We equip care homes and home-care hire firms in Japan. Night diaper changes wake bedridden people and wear out carers, so we want a bedside automatic excretion disposal unit: a floor unit, joined by hose to a receiver worn in the diaper.

1. Volume is 2,000 a year. Aim for ¥110,000 ex works, with tooling recovered over five years.
2. It must detect urine or stool, draw it away, wash the skin and dry it, without a carer.
3. At the skin: suction no more than 1 kPa, wash water 34 to 40 °C, drying air no more than 42 °C.
4. It must hold 3.5 L of waste before asking to be emptied, and 4 L of wash water. No filled container may exceed 7 kg.
5. The wearer lies up to 2 m of hose away.
6. The floor unit may be 280 mm wide, 500 deep and 470 high without cords and hoses, and weigh 12 kg dry.
7. The receiver works with a size M tape diaper and holds to its landing panel. It may be 100 mm wide, straps apart, and 160 high, with nothing hard against the skin.
8. Supply is an earthed 100 V, 15 A outlet, rating 1,000 W. It stands ready day and night in rooms of 15 to 30 °C.
9. Wearer and carer can each stop it. It must not run with a container or the hose missing. Spills must not reach live parts.
10. Air returned to the room is cleaned of smell and bacteria.
11. Whatever collects waste opens for washing without tools.
12. The next folded diaper, about 0.12 kg, waits on top.

We are a mid-sized care-appliance maker with our own assembly, electrical test, machining and sheet-metal shops. Regional suppliers offer casting, printing, plastics, rubber, extrusion, electronics, tube work and finishing.

---

## What one night does to the machine

Waste has to travel through 2 m of hose. I want about 16 m/s in a 38 mm bore, which is 18 L/s (0.018 / 0.00113 m²). That flow sets the blower, and the wearer and the tanks have to be protected from it.

The load cases are:

- **Blocked hose:** a blower of this class reaches 17 kPa shut off. A relief valve opens at 8 kPa, so tank and ducts are sized for 8 kPa.
- **Full tanks:** 50 N of waste and 46 N allowed for water. With a 10.5 kg dry unit, each of the four feet carries about 5 kg. They are rated at 9 kg.
- **Blower, water heater and 24 V supply together:** 6 + 2.5 + about 0.8 = 9.3 A, against the 10 A that 1,000 W allows.

## The choices that shape it

| Question | Chosen | Alternative | Why it loses |
|---|---|---|---|
| Place for the tanks | Waste in front, water behind | Side by side over the blower | 5 L of waste above a motor; a leak runs into it |
| | | Two shallow tanks stacked | The lower is reached only by lifting out the upper |
| Suction at the skin | Vents in the cup | Sealed cup | Blocked, it sees the full 8 kPa, eight times the limit |
| Drying air | Separate small fan and heater | Blower exhaust led back | It has passed over the waste |
| Warm water | 0.22 L kept warm | Heat the whole tank | 4.4 L by 22 K takes 27 min at 250 W, and stands warm all day |
| Flat metal parts | Laser and brake | Stamping | Dies for four parts at 2,000 a year work against the cost aim |

The waste tank stands directly behind the hose port. Behind it are the water tank on the left and the deodoriser on the right, with pump and blower below. The waste tank's well rests on the steel chassis, whose floor carries the load across to the feet.

## Strong suction, gentle cup

Two windows of 14.5 × 36 mm let room air into the cup behind a thin silicone flap. At 18 L/s the air passes them at 17 m/s, which costs about 0.5 kPa with entry losses. With the flap I expect 0.6 kPa.

The cup's floor falls 4° to the outlet. A hinged flap there shuts by its own weight and holds back what is in the hose. A silicone cushion covers the top of the cup's rim, and two straps hold the cup to the diaper.

## A tank that must not collapse or overflow

At 8 kPa each broad wall of the waste tank carries about 490 N (200 × 306 mm). A flat 3.5 mm wall would sink by more than its own thickness, so each has two flutes 15 mm deep. How far it still sinks has to be worked out, and tested at 8 kPa.

A 32 mm float rises 19.4 mm and shuts the outlet before liquid can reach the filters. The 24 mm bore above its seat is the tightest place in the air path: 40 m/s, or 0.95 kPa of dynamic head. I accept that, because a wider seat needs a larger float and cage.

From the tank, air crosses a duct on its lid into the deodoriser, then passes carbon, an H13 filter, blower and silencer. The lid only rests on a soft lip at that joint, so the tank lifts straight out once the hose is unplugged.

## Water at body heat

A 3 s spray takes 50 mL. Warming that by 22 K, from a 15 °C room to 37 °C, needs 4.6 kJ. The 250 W heater gives 5.25 kJ over the 3 s spray and the 18 s pause after it. The flushing nozzle sprays first and clears the cold water from the tube. The body nozzles open only between 35 and 39 °C.

## What drives each movement

| Movement | Needs | Has |
|---|---|---|
| Blower | 8 kPa × 18 L/s = 144 W of air, 411 W at 35% efficiency | 0.2 N m at 20,000 rpm = 419 W, on two ball bearings; 2% over on an assumed efficiency, so the maker's curve must confirm it |
| Pump | 1 L/min at 1 bar = 1.7 W | 0.02 N m at 3,000 rpm = 6.3 W |
| Dryer fan | 2.2 L/s at 1 kPa = 2.2 W of air, 6.3 W at 35% efficiency | 0.002 N m at 30,000 rpm = 6.3 W; nothing to spare on an assumed efficiency, so the maker's curve must confirm it, or a stronger motor must go in |
| Lid | 0.35 kg at 0.17 m = 0.6 N m | Under 2 N at the finger lip |
| Port latch | 19 N of spring at 10.7 mm, 26 N when fully pressed | About 5.5 N of thumb, rising to 8 N |

The blower hangs between two rubber rings, which also separate its suction, exhaust and cooling chambers.

## Materials and how they are made

| Pieces | Material | Process | What it asks of the shape |
|---|---|---|---|
| Shell, base, partition | ABS V0 | Injection moulding | 0.6° of draft at least; the shell widens toward the floor |
| Lid, port plate | ABS | Injection moulding | Pins form the hinge and latch bores |
| Waste tank and its lid, heated tank, deodoriser, cup, flap casing, drip tray | PP | Injection moulding | Even walls; slides for side openings |
| Blower housings | PP-GF30 | Injection moulding | Screw holes cored |
| Latch, hose plug, nozzles | Acetal | Injection moulding | Slides or split halves |
| Water tank | HDPE | Blow moulding | Parted through neck and handle |
| Chassis, service panel, bracket, guard | Galvanised steel, 1.5 mm | Laser, brake | Pressed-in nuts; cut edges are deburred |
| Tank clamps | PP | Sawn from extruded profile | One constant section, no mould |
| Water tank's magnet cup | HDPE | Turned from rod | Plain and round, no mould; welded to the tank's flat underside |
| Lip seals, cushion | Silicone | Rubber moulding | Parting kept off sealing beads |
| Blower mounts | EPDM | Rubber moulding | Parted at the top of the lip |
| Gaskets | Silicone sponge | Die cutting | Flat outlines |

Motors, pump, valves, heaters, sensors, 24 V supply and hoses are bought.

## Keeping water, mains and hands apart

Mains stays in the rear bay, and a steel guard divides the power board from the pump and drain. Signal leads run along both sides of the tank well. A kerb sends drips from the dirty side into the well, and the water tray has its own drain.

Air hose, wash tube and cup lead leave at the rear; only the waste hose plugs in at the front. Switches sense a latched hose plug, a seated waste tank and a seated water tank, and a cycle needs all three. Without the third, a cycle could start on the 0.22 L that the heated tank still holds. A magnet in a small cup under the water tank works it through the tray's floor. Latching stops on the hand control and rear panel each cut the 24 V that holds in every relay, valve and drive.

## Building and servicing it

1. Fit the control board to the chassis and fix the chassis to the base with the feet.
2. Add guard, pump, supply and the closed blower housing.
3. Fit the loaded service panel, then silencer and dryer.
4. Lower the partition with its heated tank, then the shell.
5. Fit the port from outside, with its screws driven from inside.
6. Put in deodoriser and tanks, pin the lid, and slide the drip tray in from the front.

With the shell off and the tubes and leads disconnected, two screws free the service panel and all it carries.

## Against the brief

| Target | Verdict |
|---|---|
| Cost | Not costed: parts, labour and tooling spread over 10,000 units have to be priced. Served by laser-cut sheet, sawn clamps, bought drives and repeated seals, mounts and nozzles |
| Automatic cycle | To be tested |
| Suction 1 kPa | Missed when the vents are covered. 0.6 expected with the vents clear; to be tested, also with bedding over them. Covered vents could put up to 8 on the skin before any switch could act, and the blower takes seconds to run down. So the vents must draw their air from outside the bed, through a duct that can't be squeezed shut or covered; its loss comes on top of the 0.6, which leaves it 0.4 at 18 L/s. Its bore and path have to be worked out, and whether the sum stays below 1 is to be tested |
| Wash 34–40 °C | Gated at 35–39; to be tested |
| Air 42 °C | About 38 at the cup in a 22 °C room, 40 at 30 °C; to be tested. It leaves the dryer at up to 44, so with the hose under bedding it could pass 42: the set point must come down to 42 less the thermistor's error |
| Waste 3.5 L | Met: warning near 3.9 L (195 cm² × 20.2 cm) |
| Water 4 L | Met: about 4.4 L |
| 7 kg per container | About 6 kg; to be weighed |
| Reach 2 m | Met: 2.0 m of hose |
| 280 × 500 × 470 mm | Met: 246 × about 430 × 418 |
| 12 kg dry | 10.5 kg budget; to be weighed |
| Receiver 100 × 160 mm, soft | Size met: 87 × 144. Softness missed: the cushion leaves the rim's outer edge bare, and the cup's sides and the valve block lie hard between the thighs. It must wrap round that edge, and a soft cover that pulls off by hand must go over the rest; the width allows 6.5 mm a side ((100 − 87) / 2). How the cover leaves straps, vents and hose free has to be worked out. Its touch on the skin is to be tested, as is the straps' hold on the diaper's landing panel |
| 100 V, 1,000 W | 9.3 A expected of 10; input to be measured. Standing ready day and night at 15–30 °C is to be tested, and how often the warm water must be drained against germs has to be worked out |
| Stops and interlocks | Met by the circuit for both stops, the hose and both tanks: three switches in series |
| Spills | Kerb, drains and guard provided; to be tested |
| Clean exhaust | To be tested |
| Washing without tools | Met for tank, float cage, duct, cushion and flap. The hose comes off the cup with the flap's casing and is rinsed through |
| Diaper on top | Met: flat lid of 228 × 376 mm under 1.2 N |

Weak spots:

- The waste tank fills before the water tank empties.
- The valve block stays screwed to the cup during washing; whether the gap between them rinses clean is to be tested.
- Noise has a silencer but no figure yet. This stays open, since the unit mustn't wake the wearer: it has to be measured at the pillow, and I have to ask you what level you allow.
- The drip tray is shallow: on the worst day water stands 4.5 mm deep in it, under 1.5 mm of rim. It has to be slid out slowly and soaked up with a cloth before it is lifted; to be tested. If it spills, taller feet must make room for a deeper tray. It lies on the floor, so it has to be moved with the unit.

The drip tray is there because of the overflow: if the room warms by about 10 K with the water tank nearly empty, the expanding air can push water out under the base, where someone could slip on it. Over the full 15 K between 15 and 30 °C damp air swells by 8%. Up to 0.33 L then leaves the water tank, the heated tank's long top takes 0.18 L, and 0.15 L runs over. The tray holds 0.2 L and slides out between the front feet, to be emptied daily, since each warm day can add more. It ends short of the blower's grille: the gap under the base's right side leaves 16 cm² open, and the grille's slots have 14 cm².

The model that follows doesn't yet contain the three changes I ask for above: the vents' duct, the dryer's lower set point and the cup's soft covering. All three hold up its release: the first two keep people from being hurt, and the third is needed to meet your brief.

design.py (build123d, millimetres) builds the pieces and their assembly, and ends with product, the parts list, where each made piece names the folder of its shop programs. Its other words: bodies: what moves as one, the first standing still; joins: how the copies of a body hold; joints: a tree, each at 0 in the pose drawn; after: joints that move first; holds_by: the pair that keeps a setting, or hand, or load; loose: taken away before the rest moves; stops: copies that meet at the end of a range; springs: their two ends; cables: drawn only; order: each copy with the way it comes from, and how far; show: about six seconds of the product at work; comes_out: pulls right out; beside: lies by the product; limbs: a latch, tab or flap that bends as part of its piece; carries: the load of its use; yearly: how many are made in a year; spec: the ratings, loads, sizes and flows of such a product; drives: what moves each axis. Part 1 of 5:

FILE: design.py
"""Bedside automatic excretion disposal unit: suction unit, hose unit and cup, with a folded diaper on the lid."""

from functools import cache
from math import atan2, cos, radians, sin, tan

from build123d import *


DRAFT = 0.6  # least draft of every moulded wall
WALL = 2.5  # inner mouldings
COVE, ROOT = 1.5, 0.8  # inside radii where walls meet, and at the roots of ribs and bosses
PILOT, CLEAR, BOSS = 2.8, 4, 7.5  # for thread-forming screws of 3.5

# Body. The front face lies at y = 0 at the seam.
WIDTH, DEPTH, CORNER = 230, 340, 17
MIDDLE = (0, DEPTH / 2)
RIM_Z, SHELL_Z, SEAM_Z = 25, 27.5, 392
SHELL_WALL, FLARE = 3, 4
LIP_INSET, LIP_H, MOUTH_INSET = 4.7, 6, 7  # the lip under the lid
REST_X, REST_W, REST_H = 92, 3, 2.5  # the two rests in the seam
NOTCH_W, NOTCH_Z = 180, 185  # opening for the service panel
REAR_SCREWS = [(-80, 196), (80, 196)]  # x, z
LID_H, LID_INSET, LID_WALL, LID_EDGE = 26, 1, 3, 13
GRIP_L, GRIP_OUT, GRIP_BLEND = 146, 13, 8  # the lid's finger lip
GRIP_R = (GRIP_L**2 / 4 + GRIP_OUT**2) / (2 * GRIP_OUT)
HINGE_OUT, HINGE_R, HINGE_PIN, HINGE_BORE, LID_OPEN = 7, 6, 4, 4.4, 100
HINGE_Y = DEPTH + HINGE_OUT
EAR_X, EAR_T, EAR_ROOT, EAR_DROP = 108.2, 4.4, 8, 21  # the shell's ears stand on its rear corners
FORK_X, FORK_T, LID_TAIL, HEEL_X, HEEL_W = 104, 2.6, 30, 91, 12  # the lid's tail behind the pins
LID = (WIDTH - 2 * LID_INSET, HINGE_Y + LID_TAIL - LID_INSET, CORNER - LID_INSET)

# Port. Sizes across the plate are measured from the socket's axis.
PORT_Z, PORT_Y = 307, -0.8  # the axis, and the pad on which the plate sits
PLATE, PLATE_UP, PLATE_H = (82, 114, 15), 12.5, 9
SURROUND, SURROUND_H, SURROUND_CREST, SURROUND_BLEND = 5, 5, 3, 2
WINDOW_W, WINDOW_LOW, WINDOW_HIGH = 43, 34, 57
PLATE_SCREWS = [(x, y) for y in (-31, 58) for x in (-31, 31)]
PLATE_PILOT, PLATE_CLEAR = 2.3, 3.6  # for thread-forming screws of 2.9
SOCKET_D, SOCKET_BORE, SOCKET_OUT, SOCKET_MARK = 51, 42.5, 18, 6
SOCKET_NECK, SOCKET_GUIDE, SOCKET_BACK, SOCKET_FLANGE = 46, 40.6, 21, (60, 51.4, 3)
CHEEK_BACK, ROOF_UP = 18.8, 60  # bearers of the latch pin and spring
PIVOT_Y, PIVOT_UP, LATCH_PIN, LATCH_BORE, LATCH_SWING = 1.5, 31, 3, 3.2, 15
PADDLE_W, PADDLE_OUT, PADDLE_RIBS, RIB_PITCH = 40, 51.5, 7, 2
HOOK_W, HOOK_BACK, HOOK_TIP = 15, 15, 18.6
SPRING_BACK, SPRING_SEAT = 10.7, 10  # from the latch pin
SPRING_D, SPRING_WIRE, SPRING_COILS, SPRING_FREE = 8, 0.9, 6, 26
SPRING_L = ROOF_UP - PIVOT_UP - SPRING_SEAT

# Base and chassis
BASE_Z, FLOOR_Z, BASE_LIP_Z = 12, 15, 35
SHEET, BEND_R = 1.52, 1.6
DECK_Z = FLOOR_Z + SHEET
CHASSIS_W, FRONT_Y, FRONT_Z, PANEL_Y, LEDGE_Z, LEDGE_W = 194, 22.8, 170, 336, 207, 14
PANEL_OUT, PANEL_FOOT = PANEL_Y + SHEET, FLOOR_Z + 0.5
TAB_W, TAB_Z, PANEL_SCREWS = 27, 36, [(-84, 28), (84, 28)]  # the chassis's two tabs carry the service panel
FEET = [(x, y) for y in (38, 320) for x in (-86, 86)]
DRIP_TRAY = [((184, 41, 6), (0, 7)), ((148, 176, 6), (0, 98)), ((76, 80, 6), (-34, 194))]  # size and middle of its front bar, its body, and its tail beside the blower's grille
DRIP_TRAY_H, DRIP_TRAY_WALL = 7.5, 1.5  # it passes under the ends of the overflow and spill tubes
EARTH, PANEL_EARTH = (84, 292), (86, 120)
COOLING_D = 56
FLOOR_VENTS = [(x, 305) for x in range(-14, 63, 8)]
PANEL_VENTS = [(x, 105) for x in range(-4, 85, 8)]
SOUND_SLOTS = [(x, 13) for x in range(20, 69, 6)]  # under the buzzer
VENT_W, FLOOR_VENT_L, PANEL_VENT_L = 3.5, 24, 11

# Waste tank, 5 L below the inlet
TANK, TANK_Y, TANK_Z, TANK_H = (200, 122, 22), 89, 30, 310
TANK_FLANGE, TANK_WALL = (210, 132, 27), 3.5
FLUTE_X, FLUTE_W, FLUTE_DEEP, FLUTE_H = 40, 13, 15, 294  # two flutes stiffen each broad wall against the suction
RAMP_L, RAMP_W, RAMP_TIP = 25, 4.5, 1.2  # the clamps' lead-in on each flange
STOPPER_AT, STOPPER_L = (-60, 0), 12
GASKET_T, GASKET_W, GASKET_GAP, GASKET_STOP = 5, 6, 3.1, 2.7
COVER_Z = TANK_Z + TANK_H + GASKET_GAP  # underside of the waste lid
INLET_D, INLET_OUT = 44, 65
OUTLET_AT, OUTLET_D, OUTLET_BORE, OUTLET_DROP = (52, 0), 30, 24, 54
SEPARATOR_D, SEPARATOR_H, DRAIN_D, BALL_D = 58, 101, 10, 32  # the cage ends 6 above the level at which the tank counts as full
CAGE_SLOT, CAGE_PLAY = (21, 32), 0.25  # width and depth of its four slots
CAGE_CATCH, CAGE_BARB, CAGE_WINDOW = 17, 1, (11, 4.5)  # two barbs snap into windows in the lid's tabs, so far under the lid
BALL_Z = -SEPARATOR_H + WALL + ((BALL_D / 2) ** 2 - (DRAIN_D / 2) ** 2) ** 0.5
BALL_RISE = -OUTLET_DROP - ((BALL_D / 2) ** 2 - (OUTLET_BORE / 2 + OUTLET_DROP * tan(radians(DRAFT))) ** 2) ** 0.5 - BALL_Z
CLAMP_L, CLAMP_T, CLAMP_LIP, CLAMP_PLAY, CLAMP_OFF, BEAD, BEAD_GAP = 88, 2.5, 2, 0.3, 150, 1.5, 60
HANDLE_L, HANDLE_H, HANDLE_W = 100, 38, 22
DUCT_W, DUCT_H, DUCT_RIDGE_H = 38, 26, 19
LID_RIB_H = 30  # a rib over the tank gasket takes the clamps' pull to the waste lid's ends
DUCT_GASKET_T, DUCT_GASKET_GAP, DUCT_BOSS_H, DUCT_EAR_T = 4, 2.4, 5, 3.5  # the cover's ears stop on the lid's bosses, which sets the gap
MAGNET_AT, MAGNET_D, MAGNET_T = (74, -23), 6, 3  # in the tank's bottom, over an end of the tank switch
SPIGOT_D, SPIGOT_BORE, SEAT_D, SEAT_L, SEAL_FLANGE = 30, 25.6, 35, 8.5, 2  # every air joint in the unit
PORT_SEAL_FLANGE, PORT_SEAL_SKIN, PORT_SQUEEZE = 1.2, 0.8, 0.5
PORT_SEAL_BARB = TANK[1] / 2 - INLET_OUT - TANK_WALL - 0.8
LIP_D, LIP_T, LIP_EDGE, LIP_PRESS, LIP_PAD_D = 40, 0.7, 0.3, 2.3, 46  # the face seal under the waste lid's tongue

# Partition: well for the waste tank, tray for the water tank and the deodoriser
PARTITION_Z, PARTITION_WALL, WELL_PLAY, SUMP_D = 255, 3, 1, 26
TRAY, TRAY_Y, TRAY_Z = (217, 174, 11), 247, 210
WELL_SCREWS = [(x, y) for y in (52, 128) for x in (-60, 60)]
WELL_PEGS, PEG_D, PEG_L = [(-80, TANK_Y), (80, TANK_Y)], 5, 1.3  # pilots in the chassis
LEVEL_Z, DAM_H, RIM_ROUNDS = 236, 38, (3, 1.5)  # the rims of well and tray are rounded over their coves
KERB_Y, KERB_H, KERB_T = 157, 10, 2  # a kerb round the dirty side sends all that drips there into the well
UPSTAND_H, SPILL_AT = 5, (-27, 168)  # the tray's spills can't pass the upstand round the heated tank's mouth, and have a drain of their own
REED, TOWER_Y, TOWER_Z = (6, 16), 8.5, 283  # side and length of a reed switch; the tower holds one under the socket
HOSE_SWITCH_Y = TOWER_Y - 0.6  # against the tower's front wall, toward the plug's magnet

# Deodoriser
FILTER, FILTER_AT, FILTER_H = (46, 168, 8), (83.5, 245), 125
FILTER_IN_Y, CARBON, CARBON_Z = 184, (38.4, 160, 65), 40
PLEATS_Z = 20  # the bacterial filter lies under the carbon
TONGUE_AT = (FILTER_AT[0], FILTER_IN_Y - TANK_Y)

# Water tank of 4.5 L and heated tank
NECK_AT, BOTTLE_Z = (-70, 246), TRAY_Z + UPSTAND_H + 0.5
BOTTLE_X, BOTTLE_L, BOTTLE_H, BOTTLE_WALL = (-36.5, 126.5), 170, 197, 1.8
HAND_W, HAND_DEEP, BAR_D = 76, 39, 14  # a bar bridges the notch in its top, with 23 under it for the fingers
WAIST_Z, WAIST_DEEP = (80, 138), 8  # two beads run round it, or its walls would give and pour water out when its valve opens
WAIST_ROOT, WAIST_FLANK, WAIST_RIM, WAIST_CORNER = 2.5, 10, 4, 10
NECK_D, NECK_H, CAP_D, CAP_H = 44, 24, 52, 20
DIP_D, DIP_L = 26, 12  # the edge of the cap's dip collar sets the water level
WATER_MAGNET_AT, MAGNET_CUP_D, MAGNET_CUP_H = (50, -20), 14, 4.4  # under the water tank, measured from its neck, over an end of its switch
POT, POT_H, POT_FLANGE = (70, 84, 22), 72, (76, 152, 6)
BASIN, BASIN_H = (70, 136, 22), 50  # the heated tank's long top takes the first 0.18 L that the water tank's air pushes out when the room warms
POT_SCREWS = [(x, y) for y in (-70, 70) for x in (-32, 32)]
POT_OUTLET, POT_DRAIN, OVERFLOW_AT, OVERFLOW_Z = (0, 23), (12, 32), (24, -31), 204  # the cap keeps the water 27 under the overflow
OVERFLOW_DROP = (NECK_AT[0] + OVERFLOW_AT[0], NECK_AT[1] + OVERFLOW_AT[1])
HEATER_LEGS, THERMISTOR_AT, FLOAT_AT, THERMOSTAT_AT = [(-11, -27), (11, -27)], (19, 19), (-18, 17), (22, -4)
POT_FITTINGS = [*HEATER_LEGS, THERMISTOR_AT, FLOAT_AT, THERMOSTAT_AT]
BARB_D, BARB_L, TUBE_D, TUBE_BORE = 4.6, 12, 7, 4
OVERFLOW_D, OVERFLOW_BORE = 9, 6
POT_GASKET, POT_GASKET_BORE, POT_GASKET_T, POT_GASKET_GAP = (72.6, 148.6, 4), (65.4, 131.4, 19.7), 3, 1.9
STEM_L, HEATER_STEM_L = 11, 17

# Blower and its housing
BLOWER_AT, BLOWER_Z = (40, 228), 36
FAN_D, FAN_LOW, FAN_HIGH, MOTOR_D = 120, 85, 130, 80
MOUNT_D, MOUNT_BORE, MOUNT_BASE, MOUNT_LIP = 134, 100, 6, 5
SHOULDER_Z = BLOWER_Z + FAN_LOW - MOUNT_BASE
JOINT_Z, HOOD_H, COLLAR_H, CAN_WALL = 123, 67, 13, 3
LUG_R, FOOT_R = 76, 44
EXHAUST_X, EXHAUST_Z, EXHAUST_OUT = 26, 146, 85
RELIEF_AT, RELIEF_D = (-20, 20), 26
PITOT_AT, STATIC_AT = (30, -32), (20, -32)  # the two ports of the pressure sensor
PITOT_D, PITOT_WALL, PITOT_UP, PITOT_DROP, PITOT_BEND = 3, 0.4, 7, 15, 8
PITOT_SLEEVE = 6  # a length of silicone tube seals and holds it in the sensor's port
GROMMET_HOLE, GROMMET_BORE, GROMMET_T, GROMMET_D, GROMMET_FLANGE = 8, 5, 1.5, 12, 1.8  # rubber grommet 8 x 5 x 1.5, for the sensor's barbed port
HOUSING_PEG = (BLOWER_AT[0] + FOOT_R, BLOWER_AT[1])
HOUSING_SCREWS = [(BLOWER_AT[0] + FOOT_R * cos(radians(a)), BLOWER_AT[1] + FOOT_R * sin(radians(a))) for a in range(45, 360, 90)]

# Pump, supply, boards and service panel
PUMP_X, PUMP_Y, PUMP_Z = NECK_AT[0], NECK_AT[1] + POT_OUTLET[1], 46
PUMP_SCREWS = [(PUMP_X + x, PUMP_Y - 40) for x in (-12, 12)]
BRACKET_X, BRACKET_Y, BRACKET_W, BRACKET_FOOT, BRACKET_H = -66, 156, 60, 28, 142
BRACKET_SCREWS = [(BRACKET_X + x, BRACKET_Y + 18) for x in (-18, 18)]
SUPPLY_Z, SUPPLY, SUPPLY_HOLES = 115, (50.8, 76.2), (44.5, 69.9)
BOARD_T = 1.6
CONTROL, CONTROL_AT, CONTROL_HOLES = (140, 110), (0, 105), (130, 100)
POWER, POWER_AT, POWER_HOLES = (80, 72), (16, 60), (71, 63)
LAMPS, LAMPS_AT, LAMPS_HOLES, LAMP_PITCH, LAMP_UP = (64, 36), (-56, 156), (55, 27), 11, 5
CONTROL_SOCKETS = {"pump": (-1, 64), "valves": (-1, 75), "supply": (-1, 87.5), "stop": (-1, 97.5), "cup": (-1, 110), "tank": (-1, 123), "panel": (-1, 139),
                   "relays": (1, 88), "dryer": (1, 106), "pressure": (1, 139), "tank switch": (1, 66), "water switch": (1, 122)}  # edge, height above the floor
TOP_SOCKETS = {"waste level": 0, "hose switch": -16}  # along the control board's top edge
POWER_SOCKETS = {"mains": (32, 0), "blower": (18, -16), "soft start": (1, -16), "water heater": (-16, -16), "supply": (-32, -4), "coils": (0, 31)}
LAMP_SOCKETS = {"control": (12, -7), "hand control": (-12, -7)}
BULKHEADS = [(PUMP_X, PUMP_Z), (NECK_AT[0] + POT_DRAIN[0], 66)]  # x, z of the water coupling and of the heated tank's drain
BULKHEAD_D, BULKHEAD_IN, BULKHEAD_OUT, BULKHEAD_NUT_H = 12, 4, 13, 2  # M12 x 1
DRAIN_BEND, DRAIN_CAP_L = 27, 8
GUARD_X, GUARD_Y, GUARD_W, GUARD_FOOT, GUARD_H = -27, 311, 42, 22, 83  # a wall between the water parts and the power board
GUARD_SCREWS = [(GUARD_X - 13, GUARD_Y + y) for y in (-12, 12)]
STOP_AT, HAND_SOCKET_AT, CUP_SOCKET_AT = (-76, 112), (-50, 112), (-24, 112)
HANDSET, HANDSET_H, HANDSET_AT, HANDSET_KEYS = (120, 48, 14), 22, (62, 610), [(-32, 0), (0, 0)]  # the hand control lies in the hose's coil; stop and start
MAINS_AT, MAINS_CUT = (73, 66), (27.5, 47.5, 2)  # IEC 60320 C14 inlet with switch and fuse
CONNECTOR_L, LEAD_PLUG_L, CORD_PLUG_AT = 50, 40, (-28, 405)
CLIP_Z, CLIP_H = 110, 36  # the clips that hold the leads beside the tank well
AIR_UNIT_D, AIR_UNIT_PITCH = 44, 57
AIR_UNITS = [(BLOWER_AT[0] + x, EXHAUST_Z) for x in (-EXHAUST_X, EXHAUST_X)]
AIR_UNIT_SCREWS = [(x, z + up) for x, z in AIR_UNITS for up in (-AIR_UNIT_PITCH / 2, AIR_UNIT_PITCH / 2)]

# Hose unit and cup, which lie behind the suction unit and to its right
HOSE_D, HOSE_BORE, CUFF_L, WASTE_BORE = 45, 38, 28, 33.4
COIL_AT, COIL_R, COIL_PITCH, COIL_TURNS, HOSE_LEAD, HOSE_TAIL = (80, 610), 115, 47, 2.5, 160, 58
AIR_SLEEVE_D = 40  # 8 of foam round the air hose keep its warmth in
PLUG_MAGNET = (28.5, 8, 1.5)  # from the plug's nose, width, thickness
PLUG_L, PLUG_GAP, NOSE_D, NOSE_L = 70, 6, 38, 15  # the gap at the socket's mouth lets the hook swing free
CUP_W, CUP_L, CUP_TAIL_R, RIM_H, CUP_H = 87, 195, 26, 50, 138
CUP_PROFILE, CUP_BENDS = [(20, CUP_H), (-44, CUP_H), (-62, RIM_H), (-CUP_L - 30, RIM_H)], (16, 30)  # y, z of its rim, and the radii at the top and in the crotch
TROUGH_W, TROUGH_L, TROUGH_R, FALL = 51, 150, 17, 4  # the floor falls to the outlet by so many degrees
OUTLET_Z, CUP_OUTLET_D, HOSE_DROP, CUP_BACK = 29.5, 34.4, 4, 50  # the hose lies lower than the outlet, so that the flap's casing drains
CUSHION_T, CUSHION_LIP, OPENING = 6, 5, (45, 107, 12)
CUSHION_STUD_D, CUSHION_STUDS = 5, [(x, y, z) for y, z in ((-22, CUP_H), (-100, RIM_H), (-165, RIM_H)) for x in (-34, 34)]
AIR_Z, AIR_D, WASH_TUBE = 119, 19, 6
WASH_Z, FLUSH_AT, STOOL_AT = (71, 94), (7, 33), (-7.5, 33)  # the front and the anal nozzle; x, z of the flushing nozzle and the stool sensor in the tail
NOZZLE_D, JET_D, STOOL_D, URINE_Y = 9, 2, 10, -32
CUP_BARB = 0.3  # so far the hard barbs of nozzles and stool sensor stand over their holes, which spring back behind them
NOZZLE_FLAT, NOZZLE_HEAD, NOZZLE_GRIP, NOZZLE_SEAT, NOZZLE_L = 3.3, 1.8, 2.3, 12, 25  # the flat on its shank sets its aim
VANE_L, JET_TURN, FLUSH_ROLL = 7, 25, 8  # the vane turns the jet by so many degrees; the flushing fan leans toward the middle of the floor
VENT_X, VENT_Z, VENT = 15.75, 86, (14.5, 36, 2)  # two windows in the end wall let room air into the cup
VENT_FLAP, VENT_FLAP_T, VENT_FLAP_GAP, VENT_FLAP_HOLE, VENT_FLAP_ROOT, VENT_FLAP_OPEN = (50, 44, 3), 0.8, 0.65, NOZZLE_D - 0.3, 6, 45
POST_Z, POST_L, VALVES_Y, VALVES_T, VALVE_PITCH = 78, 12, 26, 14, 17  # the valve block stands on two posts before the vents, but can't be relied on to keep the bedding off them
VALVES_IN_Z, VALVES_OUT, ELBOW_Y, ELBOW_L = 73, (34, 58), 28, 18  # y, z of its flush outlet; the elbow's corner lies so far behind the nozzle's head
WING_X, WING_T, WING_LOW, BUSH = 34.5, 2.1, 10, (11.1, 10, 2.2)  # the lead's bush: hole, flats, wall
STRAP_W, STRAP_T, STRAP_L, STRAP_Z = 25, 1, 300, 100
CASING_GASKET_T, CASING_GASKET_W, CASING_GASKET_GAP = 3, 4, 2.2  # the gap is the height of the studs' bosses
INSERT_D, INSERT_L = 5, 4  # heat-set insert M4
FLAP_D, FLAP_T, FLAP_HINGE, FLAP_BACK, CASING_W = 40, 2.1, 23.5, 2.2, 44
FLAP_LEAN, FLAP_OPEN = 8, 80  # its seat leans, so that its weight shuts it

# Folded diaper: along, left, right, top above the lid, edge radius
DIAPER = [(9, -126, 50, 22, 5), (16, -138, 63, 42, 15), (33, -145, 75, 65, 22), (64, -148, 87, 84, 24), (112, -146, 96, 100, 24),
          (165, -141, 106, 118, 24), (215, -134, 113, 133, 24), (262, -127, 118, 147, 24), (305, -121, 122, 157, 24)]
PANEL_FROM, PANEL_TO, PAD_T = 63, 240, 14


def lean(height, draft=DRAFT):
    """How far a drafted wall moves over that height."""
    return abs(height) * tan(radians(draft))


def inset(size, by):
    """A rounded rectangle (length, width, radius) drawn in by that much all round."""
    return (size[0] - 2 * by, size[1] - 2 * by, size[2] - by)


def plan(z, by=0):
    """The shell's outline at height z, drawn in by that much."""
    return inset((WIDTH, DEPTH, CORNER), by - lean(SEAM_Z - z))


def grid(middle, pitch):
    """Four places round a middle."""
    return [(middle[0] + i * pitch[0] / 2, middle[1] + j * pitch[1] / 2) for j in (-1, 1) for i in (-1, 1)]


def to_front(x, y, z):
    """A place whose z looks to the front and whose y looks up."""
    return Location((x, y, z), (90, 0, 0))


def to_rear(x, y, z):
    """A place whose z looks to the rear and whose y looks up."""
    return Location(Plane((x, y, z), x_dir=(-1, 0, 0), z_dir=(0, 1, 0)))


def to_right(x, y, z):
    """A place whose z looks to the right."""
    return Location((x, y, z), (0, 90, 0))


def to_floor(x, y, z):
    """A place whose z looks down."""
    return Location((x, y, z), (180, 0, 0))


class Drafted(BasePartObject):
    """A block of size (length, width, corner radius) at z0 that narrows by its draft toward z1."""

    def __init__(self, size, z0, z1, draft=DRAFT, at=(0, 0), mode=Mode.ADD):
        with BuildPart() as block:
            with BuildSketch(Plane((*at, z0), x_dir=(1, 0, 0), z_dir=(0, 0, 1 if z1 > z0 else -1))):
                RectangleRounded(*size) if size[2] > 0 else Rectangle(*size[:2])
            extrude(amount=abs(z1 - z0), taper=draft)
        super().__init__(block.part, mode=mode)


class Turned(BasePartObject):
    """A section of (radius, z) corners, revolved about z."""

    def __init__(self, *corners, arc=360, mode=Mode.ADD):
        with BuildPart() as body:
            with BuildSketch(Plane.XZ):
                Polygon(*corners, align=None)
            revolve(axis=Axis.Z, revolution_arc=arc)
        super().__init__(body.part, mode=mode)


class Peg(Turned):
    """A round peg of diameter d at z0 that narrows by its draft toward z1."""

    def __init__(self, d, z0, z1, draft=0, mode=Mode.ADD):
        super().__init__((0, z0), (d / 2, z0), (d / 2 - lean(z1 - z0, draft), z1), (0, z1), mode=mode)


class Sleeve(Turned):
    """A tube of those diameters at z0, whose wall thins by its draft toward z1."""

    def __init__(self, d, bore, z0, z1, draft=0, arc=360, mode=Mode.ADD):
        less = lean(z1 - z0, draft)
        super().__init__((bore / 2, z0), (d / 2, z0), (d / 2 - less, z1), (bore / 2 + less, z1), arc=arc, mode=mode)


class Barb(Turned):
    """A tail for a tube of 4 bore, from z0 to its coned tip at z1."""

    def __init__(self, z0, z1, mode=Mode.ADD):
        root, neck = BARB_D / 2, z1 + (4 if z1 < z0 else -4)
        super().__init__((0, z0), (root, z0), (root, neck), (root + 0.3, neck), (TUBE_BORE / 2 - 0.2, z1), (0, z1), mode=mode)


class Block(BasePartObject):
    """A box between two values of x, of y and of z."""

    def __init__(self, x, y, z, mode=Mode.ADD):
        corner, size = [min(v) for v in (x, y, z)], [abs(v[1] - v[0]) for v in (x, y, z)]
        super().__init__(Solid.make_box(*size, Plane(origin=corner)), mode=mode)


def level(part, z):
    """The edges that lie flat at height z."""
    return ShapeList(e for e in part.edges() if abs(e.bounding_box().min.Z - z) < 0.01 and abs(e.bounding_box().max.Z - z) < 0.01)


def last_edges(builder, z):
    """The edges that its last feature left at height z."""
    return ShapeList(e for e in builder.edges(Select.LAST) if all(abs((e @ t).Z - z) < 0.01 for t in (0, 0.5, 1)))


def tub(size, z0, z1, edge, draft=DRAFT, at=(0, 0)):
    """A drafted block whose edge at z1 is rounded: the outside or the inside of a vessel."""
    with BuildPart() as body:
        Drafted(size, z0, z1, draft, at)
        fillet(level(body.part, z1), edge)
    return body.part


# ---- Body


def make_shell():
    with BuildPart() as shell:
        Drafted(plan(SHELL_Z), SHELL_Z, SEAM_Z, at=MIDDLE)
        Drafted(plan(SHELL_Z, -FLARE), SHELL_Z, SHELL_Z + 2, 3, MIDDLE)
        fillet(shell.edges(Select.NEW).group_by(Axis.Z)[-1], 3.2)  # the cove above the rim
        Drafted(plan(SEAM_Z, LIP_INSET), SEAM_Z, SEAM_Z + LIP_H, 1, MIDDLE)
        with Locations((-REST_X, 0), (REST_X, 0)):
            Drafted((REST_W, LIP_INSET + 0.5, 0), SEAM_Z, SEAM_Z + REST_H, 2, (0, LIP_INSET / 2 + 0.75))
        with Locations((-EAR_X, 0), (EAR_X, 0)):
            add(hinge_ear())
        add(shell_room(), mode=Mode.SUBTRACT)
        Drafted(plan(SEAM_Z, MOUTH_INSET - 0.1), SEAM_Z - SHELL_WALL, SEAM_Z + LIP_H, at=MIDDLE, mode=Mode.SUBTRACT)
        with Locations(to_front(0, PORT_Y, PORT_Z)):  # the port's surround and pad
            add(tub(inset(PLATE, -SURROUND - 1.2), -1.4, SURROUND_H, SURROUND_CREST, 30, (0, PLATE_UP)))
            fillet(shell.edges(Select.NEW), SURROUND_BLEND)
            Drafted(inset(PLATE, -0.45), SURROUND_H + 1, 0, 1, (0, PLATE_UP), mode=Mode.SUBTRACT)
            add(port_opening(), mode=Mode.SUBTRACT)
            with Locations(*PLATE_SCREWS):
                Peg(PLATE_CLEAR, 0, -6, mode=Mode.SUBTRACT)
        with Locations(to_right(0, HINGE_Y, SEAM_Z)):
            Cylinder(HINGE_PIN / 2, WIDTH, mode=Mode.SUBTRACT)
        add(panel_notch(), mode=Mode.SUBTRACT)
        with Locations(*[to_rear(x, DEPTH, z) for x, z in REAR_SCREWS]):
            Cylinder(1.8, 10, mode=Mode.SUBTRACT)
    return shell.part


def shell_room(by=SHELL_WALL):
    return tub(plan(SHELL_Z, by), SHELL_Z, SEAM_Z - by, 1.5, at=MIDDLE)


def port_opening():
    """The hole behind the plate for the socket's neck and the latch."""
    with BuildPart() as opening:
        with BuildSketch(Plane.XY.offset(1)):
            Circle(SOCKET_NECK / 2 + 0.5)
            with Locations((0, ROOF_UP + WALL + 0.8)):
                RectangleRounded(WINDOW_W + 9, ROOF_UP - 10, 2, align=(Align.CENTER, Align.MAX))
        extrude(amount=-7)
    return opening.part


def panel_notch():
    with BuildPart() as notch:
        with Locations(to_rear(0, DEPTH, 0)):
            Drafted((NOTCH_W + 1, 2 * NOTCH_Z, 10), 12, -4, 2)
    return notch.part


EAR_SLOPE = [(DEPTH - EAR_ROOT, SEAM_Z - EAR_DROP), (HINGE_Y + HINGE_R + 0.2, SEAM_Z - 4)]


def hinge_ear():
    with BuildPart() as ear:
        with BuildSketch(Plane.YZ):
            Polygon(*EAR_SLOPE, (HINGE_Y + HINGE_R, SEAM_Z), (DEPTH - EAR_ROOT, SEAM_Z), align=None)
            with Locations((HINGE_Y, SEAM_Z)):
                Circle(HINGE_R - 0.1)
        extrude(amount=EAR_T, both=True)
        Drafted((EAR_T + 2 * lean(EAR_DROP), 40, 0), SEAM_Z - EAR_DROP - 1, SEAM_Z + 10, at=(0, HINGE_Y), mode=Mode.INTERSECT)
    return ear.part


def lid_dome(by=0):
    return tub(inset(LID, by), 0, LID_H - by, LID_EDGE - by, 3, (0, LID_INSET + LID[1] / 2))


def finger_lip(by=0):
    """The lens in front of the lid, as a turned section."""
    nose = GRIP_R - by
    with BuildPart() as lip:
        with BuildSketch(Plane.XZ):
            with BuildLine():
                edge = FilletPolyline((nose, 0), (nose - 0.5, 7.5 - 0.7 * by), (GRIP_R - GRIP_OUT - 5, 14.5 - 1.1 * by), radius=5.5 - by)
                Polyline(edge @ 1, (GRIP_R - GRIP_OUT - 5, 0), edge @ 0)
            make_face()
        revolve(axis=Axis.Z)
    with BuildPart() as lens:
        with Locations((0, GRIP_R - GRIP_OUT)):
            add(lip.part)
        Drafted((2 * GRIP_L, 4 * GRIP_OUT, 0), 0, LID_H, 1, (0, LID_INSET + (0 if by else 2) - 2 * GRIP_OUT), mode=Mode.INTERSECT)
    return lens.part


def hinge_lobe(thick, ahead):
    """It hangs under the lid's edge round the pin."""
    with BuildPart() as lobe:
        with BuildSketch(Plane.YZ):
            Polygon((-ahead, 0), (-3.5, -5.8), (3, -6.3), (10, 0), align=None)
        extrude(amount=thick, both=True)
        Drafted((thick, 40, 0), 0, -8, 1, mode=Mode.INTERSECT)
    return lobe.part


def lid_heel():
    """It lies flat on the shell's rear wall when the lid is open."""
    past = radians(LID_OPEN - 90)
    outer, inner = [(HINGE_OUT - lean(y) - y * sin(past)) / cos(past) for y in (LID_TAIL, LID_TAIL - LID_WALL)]
    with BuildPart() as heel:
        with BuildSketch(Plane.YZ):
            Polygon((-LID_WALL, 0), (-LID_WALL, -inner), (0, -outer), (0, 0), align=None)
        extrude(amount=HEEL_W / 2, both=True)
    return heel.part


def make_lid():
    """Its side skirts run on past the pins, and so carry a push against the stop."""
    with BuildPart() as lid:
        add(lid_dome())
        add(finger_lip())
        fillet([edge for edge in lid.edges(Select.NEW) if edge.center().Z > 0.5], GRIP_BLEND)
        with BuildPart(mode=Mode.SUBTRACT) as pocket:  # a larger radius would fill its tips, and sink the lip
            add(finger_lip(LID_WALL))
            fillet([edge for edge in pocket.edges() if edge.center().Y > 0 and edge.center().Z > 0.5], LID_WALL / 3)
        add(lid_dome(LID_WALL), mode=Mode.SUBTRACT)
        with BuildPart():  # with the skirt, each rib forks round an ear
            with Locations((-FORK_X, 0), (FORK_X, 0)):
                Drafted((FORK_T + 2 * lean(LID_H), 2 * LID_TAIL, 1), LID_H, 0, at=(0, DEPTH + LID_TAIL))
            add(lid_dome(1), mode=Mode.INTERSECT)
        fillet([edge for edge in lid.edges(Select.NEW) if edge.center().Z > 0.5], ROOT)
        for side in (-1, 1):
            with Locations((side * FORK_X, HINGE_Y)):
                add(hinge_lobe(FORK_T, HINGE_OUT - 1.2))
            with Locations((side * (LID[0] - LID_WALL) / 2, HINGE_Y)):
                add(hinge_lobe(LID_WALL, 12))
            with Locations((side * HEEL_X, HINGE_Y + LID_TAIL)):
                add(lid_heel())
        with Locations((-REST_X, 0), (REST_X, 0)):
            Drafted((REST_W + 1, 12, 0), 0, REST_H + 0.2, 5, mode=Mode.SUBTRACT)
        with Locations(to_right(0, HINGE_Y, 0)):
            Cylinder(HINGE_BORE / 2, WIDTH, mode=Mode.SUBTRACT)
    return lid.part


def panel_way():
    """The service panel is drawn out through this gap in the base's rear wall."""
    with BuildPart() as way:
        Drafted((CHASSIS_W + 2 + 2 * lean(BASE_LIP_Z - FLOOR_Z, 3), 120, 0), BASE_LIP_Z, FLOOR_Z, 3, (0, PANEL_Y + 55))
    return way.part


def make_base():
    lip = plan(SHELL_Z, SHELL_WALL + 0.3)
    with BuildPart() as base:
        Drafted(plan(SHELL_Z, -FLARE + 0.3), SHELL_Z, RIM_Z, 3, MIDDLE)
        Drafted(lip, SHELL_Z, BASE_LIP_Z, 2, MIDDLE)
        add(tub(inset(lip, -0.4), RIM_Z, BASE_Z, 3.5, 1, MIDDLE))  # the plinth
        add(tub(inset(lip, 2.2), BASE_LIP_Z, FLOOR_Z, 1, at=MIDDLE), mode=Mode.SUBTRACT)
        add(panel_way(), mode=Mode.SUBTRACT)
        with BuildSketch(Plane.XY.offset(BASE_Z)):
            with Locations(*FEET):
                Circle(2.4)
            with Locations(OVERFLOW_DROP, SPILL_AT, (0, TANK_Y)):  # the last clears the partition's sprue
                Circle(OVERFLOW_D / 2 + 1.5)
            with Locations(*PUMP_SCREWS, *BRACKET_SCREWS, *WELL_SCREWS, *HOUSING_SCREWS, *GUARD_SCREWS):  # these heads and nuts bear on the chassis
                Circle(4.75)
            with Locations(*SOUND_SLOTS):
                SlotOverall(PANEL_VENT_L + 2, VENT_W, rotation=90)
            with Locations(*FLOOR_VENTS):
                SlotOverall(FLOOR_VENT_L, VENT_W, rotation=90)
            for y in range(-24, 25, 6):  # grille for the blower's cooling air
                with Locations((BLOWER_AT[0], BLOWER_AT[1] + y)):
                    SlotOverall(2 * ((COOLING_D / 2) ** 2 - y**2) ** 0.5, VENT_W)
        extrude(amount=FLOOR_Z - BASE_Z, mode=Mode.SUBTRACT)
    return base.part


def make_drip_tray():
    """It lies on the floor between the feet and catches what the overflow and the spill tube let out. Its front bar stops on two feet."""
    with BuildPart() as tray:
        for size, at in DRIP_TRAY:
            Drafted(size, DRIP_TRAY_H, 0, at=at)
        for size, at in DRIP_TRAY:
            Drafted(inset(size, DRIP_TRAY_WALL), DRIP_TRAY_H, DRIP_TRAY_WALL, at=at, mode=Mode.SUBTRACT)
    return tray.part


# ---- Port


def make_port_plate():
    inner, cheek_low = PLATE_H - WALL, SOCKET_FLANGE[1] / 2 + 0.3
    with BuildPart() as plate:
        add(tub(PLATE, 0, PLATE_H, 4.5, 1, (0, PLATE_UP)))
        add(tub(inset(PLATE, WALL), 0, inner, 2, 1, (0, PLATE_UP)), mode=Mode.SUBTRACT)
        with Locations(*PLATE_SCREWS):  # all behind the face
            Peg(6.4, inner, 0, DRAFT)
            Peg(PLATE_PILOT, 0, inner + 1, DRAFT, mode=Mode.SUBTRACT)
        with Locations((-SOCKET_D / 2 - 2.6, 0), (SOCKET_D / 2 + 2.6, 0)):
            Drafted((1.6, 30, 0), inner, SOCKET_FLANGE[2])  # ribs that clamp the socket's flange
        with Locations((-WINDOW_W / 2 - WALL / 2 - 0.1, 0), (WINDOW_W / 2 + WALL / 2 + 0.1, 0)):
            Drafted((WALL + 0.2, ROOF_UP + WALL - cheek_low, 0), inner, -CHEEK_BACK, at=(0, (ROOF_UP + WALL + cheek_low) / 2))
        Drafted((WINDOW_W + WALL, WALL, 0), inner, -CHEEK_BACK, at=(0, ROOF_UP + WALL / 2 - 0.2))
        with Locations((-SPRING_D / 2 - 1, 0), (SPRING_D / 2 + 1, 0)):
            Drafted((1.6, 3, 0), inner, -CHEEK_BACK, at=(0, ROOF_UP - 1.1))  # fences of the spring's seat
        with BuildSketch(Plane.YZ):  # a slope on the roof turns the waste tank's clamp aside
            with Locations((ROOF_UP + WALL + 1, -CHEEK_BACK)):
                Polygon((0, 0), (-2.4, 0), (0, 4), align=None)
        extrude(amount=WINDOW_W, both=True, mode=Mode.SUBTRACT)
        Peg(SOCKET_D + 0.3, inner, PLATE_H, mode=Mode.SUBTRACT)
        Block((-WINDOW_W / 2, WINDOW_W / 2), (WINDOW_LOW, WINDOW_HIGH), (inner, PLATE_H), mode=Mode.SUBTRACT)
        with Locations(to_right(0, PIVOT_UP, PORT_Y - PIVOT_Y)):  # the pin slips in; the shell's opening then shuts in both its ends
            Cylinder(LATCH_BORE / 2, WINDOW_W + 8, mode=Mode.SUBTRACT)
    return plate.part


def make_socket():
    mouth, step = PLATE_H + SOCKET_OUT, SOCKET_FLANGE[2]
    with BuildPart() as socket:
        Peg(SOCKET_D, step, mouth, DRAFT)
        Drafted((*SOCKET_FLANGE[:2], 4), step, 0)
        Peg(SOCKET_NECK, 0, -SOCKET_BACK, DRAFT)
        Peg(SOCKET_BORE + 0.2, mouth, step, DRAFT, mode=Mode.SUBTRACT)
        Peg(SOCKET_GUIDE + 2 * lean(SOCKET_BACK + step), -SOCKET_BACK, step, DRAFT, mode=Mode.SUBTRACT)
        fillet(level(socket.part, mouth), 1.3)
        with BuildPart():  # the round mark low in the bore
            with Locations(to_front(0, -SOCKET_BORE / 2, mouth - 11)):
                Sleeve(SOCKET_MARK, SOCKET_MARK - 2, -1, 1)
            Peg(SOCKET_BORE - 0.2, mouth, step, DRAFT, mode=Mode.SUBTRACT)
        chamfer(level(socket.part, -SOCKET_BACK).sort_by(SortBy.RADIUS)[-1], 1.2)  # leads the port seal past
        Drafted((HOOK_W + 3, 12, 0), -SOCKET_BACK, PORT_Y - PIVOT_Y - HOOK_BACK + 5.3, 3, (0, SOCKET_NECK / 2 - 1), mode=Mode.SUBTRACT)  # notch for the latch's hook
    return socket.part


LATCH_TOP = WINDOW_HIGH - PIVOT_UP
LATCH_SPINE = [(-PADDLE_OUT - 1, LATCH_TOP - 7.5), (-27, LATCH_TOP - 7.5), (-14, LATCH_TOP - 2), (2.5, LATCH_TOP - 2), (3.7, SPRING_SEAT - 1.5), (HOOK_BACK - 1.5, SPRING_SEAT - 1.5)]


def make_latch():
    """The origin lies on the pin; the paddle points to -y."""
    half, low, tip, pad = WINDOW_W / 2 - 0.3, -4.5, HOOK_TIP - PIVOT_UP, LATCH_TOP - 5.5
    with BuildPart() as latch:
        with BuildSketch(Plane.YZ):  # the paddle, from the side
            with BuildLine():
                top = FilletPolyline((0, LATCH_TOP), (-15, LATCH_TOP), (-26, pad), (-PADDLE_OUT - 2, pad), radius=14)
                under = FilletPolyline((-PADDLE_OUT - 2, pad - 4), (-25, pad - 4), (-14, LATCH_TOP - 3.5), (0, LATCH_TOP - 3.5), radius=14)
                Line(top @ 1, under @ 0)
                Line(under @ 1, top @ 0)
            make_face()
        extrude(amount=PADDLE_W, both=True)
        with BuildSketch(Plane.XY.offset(pad - 8)) as outline:  # and from above: its tip is hollowed over the socket
            Rectangle(PADDLE_W, PADDLE_OUT + 1, align=(Align.CENTER, Align.MAX))
            with Locations((0, -PADDLE_OUT - 46.5)):
                Circle(50, mode=Mode.SUBTRACT)
            fillet(outline.vertices().group_by(Axis.Y)[0], 5.5)
        extrude(amount=20, mode=Mode.INTERSECT)
        top = [f for f in latch.faces() if f.normal_at().Z > 0.5]
        fillet([e for e in latch.edges() if e.center().Y < -0.1 and sum(e in f.edges() for f in top) == 1], 1.8)
        with BuildSketch(Plane.XY.offset(pad - 4)):  # the tip turns down
            add(outline.sketch)
            with Locations((0, -PADDLE_OUT - 46.5)):
                Circle(54.5, mode=Mode.INTERSECT)
        extrude(amount=-5)
        fillet(level(latch.part, pad - 9), 1.4)
        fillet(level(latch.part, pad - 4).filter_by(GeomType.CIRCLE).sort_by(SortBy.LENGTH)[-1], COVE)
        with BuildSketch(Plane.XY.offset(pad)):  # thumb ribs
            with Locations((0, -PADDLE_OUT - 46.5)):
                for k in range(PADDLE_RIBS):
                    Circle(68.5 - k * RIB_PITCH)
                    Circle(68.5 - k * RIB_PITCH - 1, mode=Mode.SUBTRACT)
            Rectangle(PADDLE_W - 12, 2 * PADDLE_OUT, mode=Mode.INTERSECT)
        extrude(amount=0.4)
        with BuildSketch(Plane.YZ) as root:  # the hollow root with the spring's seat
            knee = (5.2, SPRING_SEAT)
            Polygon((-5, LATCH_TOP), (-5.4, LATCH_TOP - 2), (-5, 0), (-2.5, low), (HOOK_BACK - 0.2, low), (HOOK_BACK, SPRING_SEAT - 1.5), (HOOK_BACK - 0.1, SPRING_SEAT),
                    knee, (4, LATCH_TOP), align=None)
            fillet(root.vertices().sort_by_distance((*knee, 0))[0], COVE)
        extrude(amount=half, both=True)
    with BuildPart() as hollow:
        with BuildSketch(Plane.YZ) as room:
            corners = [(HOOK_BACK - 3.7, SPRING_SEAT - 3), (2.3, SPRING_SEAT - 3), (1.2, LATCH_TOP - 3.5)]
            Polygon((-8, low), (HOOK_BACK - 3.5, low), *corners, (-8, LATCH_TOP - 3.5), align=None)
            for corner, radius in zip(corners, (COVE, 2 * COVE, COVE)):
                fillet(room.vertices().sort_by_distance((*corner, 0))[0], radius)
        extrude(amount=half, both=True)
        Drafted((2 * half - 2 * WALL, 80, 0), low, LATCH_TOP, mode=Mode.INTERSECT)
        fillet([edge for edge in hollow.edges() if abs(edge.center().X) > 1 and edge.center().Y > -7 and edge.center().Z > low + 0.1], WALL / 2)
    sill = [Vector(PORT_Y - PLATE_H - PIVOT_Y + y, WINDOW_LOW - PIVOT_UP).rotate(Axis.Z, -LATCH_SWING) for y in (-2, 8)]
    with BuildPart() as web:  # three of them land on the window's sill
        with BuildSketch(Plane.YZ):
            Polygon((-27, pad - 2), *[(p.X, p.Y) for p in sill], (3.9, sill[1].Y), LATCH_SPINE[3], LATCH_SPINE[2], align=None)
        extrude(amount=2, both=True)
        Drafted((2.6, 80, 0), LATCH_TOP, low, mode=Mode.INTERSECT)
    with BuildPart() as hook:  # its slope lets the plug push it aside
        with BuildSketch(Plane.YZ):
            Polygon((HOOK_BACK - 3.5, low), (HOOK_BACK - 3.4, tip + 3), (HOOK_BACK - 1, tip), (HOOK_BACK - 0.3, tip), (HOOK_BACK - 0.2, low), align=None)
        extrude(amount=HOOK_W, both=True)
        Drafted((HOOK_W, 80, 0), low, tip, mode=Mode.INTERSECT)
    with BuildPart() as whole:
        add(latch.part)
        add(hollow.part, mode=Mode.SUBTRACT)
        add(hook.part)
        with GridLocations(9, 0, 3, 1):
            add(web.part)
        fillet([edge for edge in whole.edges(Select.NEW) if edge.bounding_box().size.X < 1], ROOT)
        with Locations((0, SPRING_BACK)):
            Sleeve(SPRING_D - 2 * SPRING_WIRE - 0.5, 2.4, SPRING_SEAT, SPRING_SEAT + 4, 2)
        with Locations(to_right(0, 0, 0)):
            Cylinder(LATCH_BORE / 2, WINDOW_W, mode=Mode.SUBTRACT)
    return whole.part


def make_latch_spring():
    with BuildPart() as spring:
        Sleeve(SPRING_D, SPRING_D - 2 * SPRING_WIRE, 0, SPRING_L)
    return spring.part


# ---- Diaper, a consumable that only lies on the lid


@cache
def diaper_form(grow=0, start=0):
    with BuildPart() as form:
        for y, left, right, top, radius in DIAPER[start:]:
            sag = max(0, 15 - y * 0.85)  # the fold curls up off the lid
            with BuildSketch(Plane.XZ.offset(grow - y if y == DIAPER[0][0] else -y)):
                with Locations(((left + right) / 2, (top + sag - 1) / 2)):
                    RectangleRounded(right - left + 2 * grow, top - sag + 1 + 2 * grow, radius + grow)
        loft()
    return form.part


def make_diaper():
    with BuildPart() as diaper:
        add(diaper_form())
        add(diaper_form(-PAD_T, 3), mode=Mode.SUBTRACT)  # open at the waist
        split(bisect_by=Plane.XY)
    return diaper.part


def diaper_layer(x, y, z, thick, under=0):
    """A sheet bonded to the diaper's outside between those bounds."""
    with BuildPart() as layer:
        add(diaper_form(under + thick))
        Block(x, y, z, mode=Mode.INTERSECT)
        add(diaper_form(under), mode=Mode.SUBTRACT)
    return layer.part


def make_landing_panel():
    return diaper_layer((-200, 200), (PANEL_FROM, PANEL_TO), (55, 200), 0.8)


def make_diaper_patch():
    return diaper_layer((-68, -4), (0, 14), (8, 60), 1.5)


def make_pull_tab():
    return diaper_layer((-47, -27), (9.5, 20), (20, 70), 0.8, 1.5)


def diaper_flap(corners, thick):
    with BuildPart() as flap:
        with BuildSketch() as outline:
            Polygon(*corners, align=None)
            fillet(outline.vertices(), 2)
        extrude(amount=thick, dir=(0, 0, 1))
    return flap.part


def make_right_wing():
    return diaper_flap([(82, 11), (120, 16), (123, 24), (134, 22), (154, 62), (159, 101), (140, 117), (102, 134)], 2)


def make_left_wing():
    return diaper_flap([(-144, 4), (-154, 34), (-162, 66), (-188, 62), (-164, 108), (-162, 125), (-155, 153), (-148, 171), (-131, 190)], 2)


def make_fastening_tab():
    return diaper_flap([(116, 27), (131, 24), (158, 94), (144, 95)], 1)


def make_left_fastening_tab():
    return diaper_flap([(-156, 99), (-145, 93), (-139, 138), (-145, 139)], 1)


def make_loose_pull_tab():
    return diaper_flap([(-143, 1), (-136, -15), (-131, -6), (-137, 8)], 0.8)


def make_loose_tab():
    return diaper_flap([(-154, 30), (-141, -4), (-128, -8), (-121, 30)], 1)

WING = Location((0, 58, SEAM_Z + LID_H + 57), (28, 0, 0))  # the plane in which the wings lie


# ---- Chassis and partition

# Holes of the chassis and the service panel: (places, diameter). Those of the upright walls are x, z.
M3_CLINCH, M4_CLINCH = 4.2, 5.4
BOARD_STANDOFFS = {"control": grid(CONTROL_AT, CONTROL_HOLES), "power": grid(POWER_AT, POWER_HOLES), "lamps": grid(LAMPS_AT, LAMPS_HOLES)}
LAMP_PLACES = [(LAMPS_AT[0] + (k - 1.5) * LAMP_PITCH, LAMPS_AT[1] + LAMP_UP) for k in range(4)]
FRONT_HOLES = [(BOARD_STANDOFFS["control"], M3_CLINCH)]
FLOOR_HOLES = [(FEET, M4_CLINCH), ([EARTH], 4), (PUMP_SCREWS + BRACKET_SCREWS, 4.8), (WELL_SCREWS + HOUSING_SCREWS, 4.4), ([BLOWER_AT], COOLING_D),
               ([(0, TANK_Y), OVERFLOW_DROP, SPILL_AT], OVERFLOW_D + 3), ([*WELL_PEGS, HOUSING_PEG], PEG_D + 0.2), (GUARD_SCREWS, M4_CLINCH)]
PANEL_HOLES = [(BOARD_STANDOFFS["power"] + BOARD_STANDOFFS["lamps"] + REAR_SCREWS + AIR_UNIT_SCREWS, M3_CLINCH), (LAMP_PLACES, 3.4), (BULKHEADS, BULKHEAD_D + 0.2),
               ([STOP_AT, HAND_SOCKET_AT, CUP_SOCKET_AT], 16.2), (AIR_UNITS, AIR_UNIT_D + 0.6), (PANEL_SCREWS, 4.8), ([PANEL_EARTH], 4)]
FLOOR_END = PANEL_Y - SHEET - BEND_R - 0.5  # between the tabs


def folded(corners, width):
    """Sheet of that width along x whose middle runs through those corners (y, z)."""
    with BuildPart() as sheet:
        with BuildSketch(Plane.YZ):
            with BuildLine():
                FilletPolyline(*corners, radius=BEND_R + SHEET / 2)
                offset(amount=SHEET / 2, side=Side.BOTH, kind=Kind.ARC)
            make_face()
            for end, before in ((corners[0], corners[1]), (corners[-1], corners[-2])):  # square ends
                with Locations(Vector(end) + (Vector(end) - Vector(before)).normalized() * SHEET):
                    Rectangle(2 * SHEET, 2 * SHEET, mode=Mode.SUBTRACT)
        extrude(amount=width / 2, both=True)
    return sheet.part


def make_chassis():
    front, floor, rear = FRONT_Y + SHEET / 2, FLOOR_Z + SHEET / 2, PANEL_Y - SHEET / 2
    with BuildPart() as chassis:
        add(folded([(front, FRONT_Z), (front, floor), (rear, floor), (rear, TAB_Z)], CHASSIS_W))
        Block((TAB_W - CHASSIS_W / 2, CHASSIS_W / 2 - TAB_W), (FLOOR_END, PANEL_Y), (FLOOR_Z, TAB_Z), mode=Mode.SUBTRACT)
        with BuildSketch(Plane.XZ.offset(-FRONT_Y)):
            for places, d in FRONT_HOLES:
                with Locations(*places):
                    Circle(d / 2)
        extrude(amount=-SHEET, mode=Mode.SUBTRACT)
        with BuildSketch(Plane.XY.offset(FLOOR_Z)):
            for places, d in FLOOR_HOLES:
                with Locations(*places):
                    Circle(d / 2)
            with Locations(*FLOOR_VENTS):
                SlotOverall(FLOOR_VENT_L, VENT_W, rotation=90)
        extrude(amount=SHEET, mode=Mode.SUBTRACT)
        with Locations(*[to_front(x, PANEL_Y, z) for x, z in PANEL_SCREWS]):
            Peg(M4_CLINCH, 0, SHEET, mode=Mode.SUBTRACT)
    return chassis.part


def make_service_panel():
    """With the shell off, two screws free it and all that it carries. The tray rests on its ledge."""
    rear, ledge = PANEL_Y + SHEET / 2, LEDGE_Z - SHEET / 2
    with BuildPart() as panel:
        add(folded([(rear, PANEL_FOOT), (rear, ledge), (PANEL_OUT - LEDGE_W, ledge)], CHASSIS_W))
        with BuildSketch(Plane.XZ.offset(-PANEL_Y)):
            for places, d in PANEL_HOLES:
                with Locations(*places):
                    Circle(d / 2)
            with Locations(*PANEL_VENTS):
                SlotOverall(PANEL_VENT_L, VENT_W, rotation=90)
            with Locations(MAINS_AT):
                RectangleRounded(*MAINS_CUT)
        extrude(amount=-SHEET, mode=Mode.SUBTRACT)
    return panel.part


def make_supply_bracket():
    """The origin lies under the middle of its front edge."""
    with BuildPart() as bracket:
        add(folded([(SHEET / 2, BRACKET_H), (SHEET / 2, SHEET / 2), (BRACKET_FOOT, SHEET / 2)], BRACKET_W))
        with BuildSketch(Plane.XZ):
            with Locations(*grid((0, SUPPLY_Z - DECK_Z), SUPPLY_HOLES)):
                Circle(M3_CLINCH / 2)
        extrude(amount=-SHEET, mode=Mode.SUBTRACT)
        with Locations(*[(x - BRACKET_X, y - BRACKET_Y) for x, y in BRACKET_SCREWS]):
            Peg(M4_CLINCH, 0, SHEET, mode=Mode.SUBTRACT)
    return bracket.part


def make_splash_guard():
    """The origin lies under the middle of its wall's dry face."""
    with BuildPart() as guard:
        add(folded([(SHEET / 2, GUARD_H), (SHEET / 2, SHEET / 2), (GUARD_FOOT, SHEET / 2)], GUARD_W))
        with Locations(*[(y - GUARD_Y, GUARD_X - x) for x, y in GUARD_SCREWS]):
            Peg(4.8, 0, SHEET, mode=Mode.SUBTRACT)
    return guard.part


WELL = inset(TANK, lean(TANK_Z + TANK_H - PARTITION_Z) - WELL_PLAY)  # inside, at its rim
LUG_T = 3.9
LUG_Y = SHELL_WALL - lean(SEAM_Z - PARTITION_Z) + 0.05


def partition_rooms(by=0):
    return [tub(inset(WELL, -by), PARTITION_Z, TANK_Z - by, 3 + by, at=(0, TANK_Y)), tub(inset(TRAY, -by), PARTITION_Z, TRAY_Z - by, 1.5 + by, at=(0, TRAY_Y))]


def tower(by=0):
    """It is shut on top and open to the dry side, so the hose switch in it stays clean."""
    side = REED[0] + 2 + 2 * KERB_T - 2 * by
    with BuildPart() as block:
        Drafted((side, side, 3 - by), PARTITION_Z - PARTITION_WALL, TOWER_Z - by, at=(0, TOWER_Y))
    return block.part


def make_partition():
    wide, deep, corner = plan(PARTITION_Z, SHELL_WALL + 0.8)
    front = LUG_Y + 0.5
    kerb, middle = (wide - 1, KERB_Y - front, corner - 0.5), (0, (KERB_Y + front) / 2)
    flange, flange_at = (wide, deep + 0.7, corner), (0, DEPTH / 2 - 0.4)
    with BuildPart() as partition:
        Drafted(inset(flange, -2 * COVE), PARTITION_Z, PARTITION_Z - PARTITION_WALL, at=flange_at)  # the flange keeps drips off the boards
        add(partition_rooms(PARTITION_WALL))
        fillet(last_edges(partition, PARTITION_Z - PARTITION_WALL) & partition.edges(Select.NEW), COVE)
        Drafted(flange, PARTITION_Z, DECK_Z, at=flange_at, mode=Mode.INTERSECT)  # beside the tray, the cove runs out at the flange's edge
        Drafted(kerb, PARTITION_Z, PARTITION_Z + KERB_H, at=middle)
        fillet(last_edges(partition, PARTITION_Z), ROOT / 2)
        add(tub(inset(kerb, KERB_T), PARTITION_Z + KERB_H, PARTITION_Z, KERB_T / 2, at=middle), mode=Mode.SUBTRACT)
        for room, radius in zip(partition_rooms(), RIM_ROUNDS):
            add(room, mode=Mode.SUBTRACT)
            fillet(last_edges(partition, PARTITION_Z), radius)
        add(tower())
        add(tower(KERB_T), mode=Mode.SUBTRACT)
        with Locations(*WELL_SCREWS):
            Peg(BOSS, TANK_Z - PARTITION_WALL, DECK_Z, DRAFT)
            fillet(last_edges(partition, TANK_Z - PARTITION_WALL), ROOT)
            Peg(PILOT, DECK_Z, TANK_Z - PARTITION_WALL, DRAFT, mode=Mode.SUBTRACT)
        with Locations(*WELL_PEGS):
            Peg(PEG_D + 0.2, TANK_Z - PARTITION_WALL, DECK_Z - PEG_L, 1)
        with Locations((0, TANK_Y)):  # a hollow foot under the middle of the well
            Peg(SUMP_D, TANK_Z - PARTITION_WALL, DECK_Z, 5)
            fillet(last_edges(partition, TANK_Z - PARTITION_WALL), COVE)
            Peg(8, DECK_Z, DECK_Z - PEG_L, 10)  # the sprue's post
            Peg(SUMP_D - 2 * PARTITION_WALL, TANK_Z, DECK_Z + PARTITION_WALL, 5, mode=Mode.SUBTRACT)
            fillet(level(partition.part, DECK_Z + PARTITION_WALL), COVE)
        for x, up in PLATE_SCREWS[:2]:  # lugs that share the port's lower screws
            Drafted((16, LUG_T, 0), PARTITION_Z, PORT_Z + up + 6, at=(x, LUG_Y + LUG_T / 2))
            with Locations(to_front(x, LUG_Y, PORT_Z + up)):
                Cylinder(PLATE_CLEAR / 2, 12, mode=Mode.SUBTRACT)
        for y in (-58, 58):  # the water tank stands on these
            Drafted((130, 1.8, 0), TRAY_Z, BOTTLE_Z + lean(57.2), 1, (NECK_AT[0] + sum(BOTTLE_X) / 2, NECK_AT[1] + y))
            fillet(last_edges(partition, TRAY_Z), ROOT)
        Drafted((2.2, TRAY[1] + 2, 0), TRAY_Z, TRAY_Z + DAM_H, at=(NECK_AT[0] + BOTTLE_X[1] + 2, TRAY_Y))  # a dam guides it, and keeps spills from the blower
        fillet([edge for edge in partition.edges(Select.NEW) if TRAY_Z < edge.center().Z < TRAY_Z + DAM_H - 0.1], ROOT)
        with BuildSketch(Plane.XY.offset(TRAY_Z)):
            with Locations(NECK_AT):
                Circle(CAP_D / 2 + 3)
                with Locations(*POT_SCREWS):
                    Circle(CLEAR / 2)
            with Locations((FILTER_AT[0], BLOWER_AT[1])):
                Circle(SPIGOT_D / 2 + 2)
        extrude(amount=-PARTITION_WALL, mode=Mode.SUBTRACT)
        with Locations(NECK_AT):  # the upstand, whose bevel finds the cap
            mouth, top = CAP_D / 2 + 3, TRAY_Z + UPSTAND_H
            Turned((mouth, TRAY_Z), (mouth + 2.6, TRAY_Z), (mouth + 2.5, top), (mouth + 1.7, top), (mouth + 0.1, top - 2.2))
            fillet(last_edges(partition, TRAY_Z).sort_by(SortBy.LENGTH)[-1], ROOT)
        with Locations(SPILL_AT):
            under = TRAY_Z - PARTITION_WALL
            Peg(OVERFLOW_BORE + 1, under, under - BARB_L, 0.8)
            Peg(OVERFLOW_BORE - 1.2, under - BARB_L, TRAY_Z, DRAFT, mode=Mode.SUBTRACT)
            Peg(OVERFLOW_BORE + 3, TRAY_Z, TRAY_Z - 1.5, 58, mode=Mode.SUBTRACT)
        chamfer(level(partition.part, under - BARB_L).sort_by(SortBy.RADIUS)[-1], 0.4)
    return partition.part


# ---- Waste tank


def waste_room(by=TANK_WALL):
    """The tank's outside, or with its wall the room in it."""
    foot = TANK[1] / 2 - lean(TANK_H)
    with BuildPart() as room:
        add(tub(inset(TANK, by), TANK_H, by, 9 - by))
        with Locations(*grid((0, 0), (2 * FLUTE_X, 2 * foot))):
            add(tub(inset((FLUTE_W, 2 * FLUTE_DEEP, 5), -by), 0, FLUTE_H + by, 1.5 + by), mode=Mode.SUBTRACT)
    return room.part
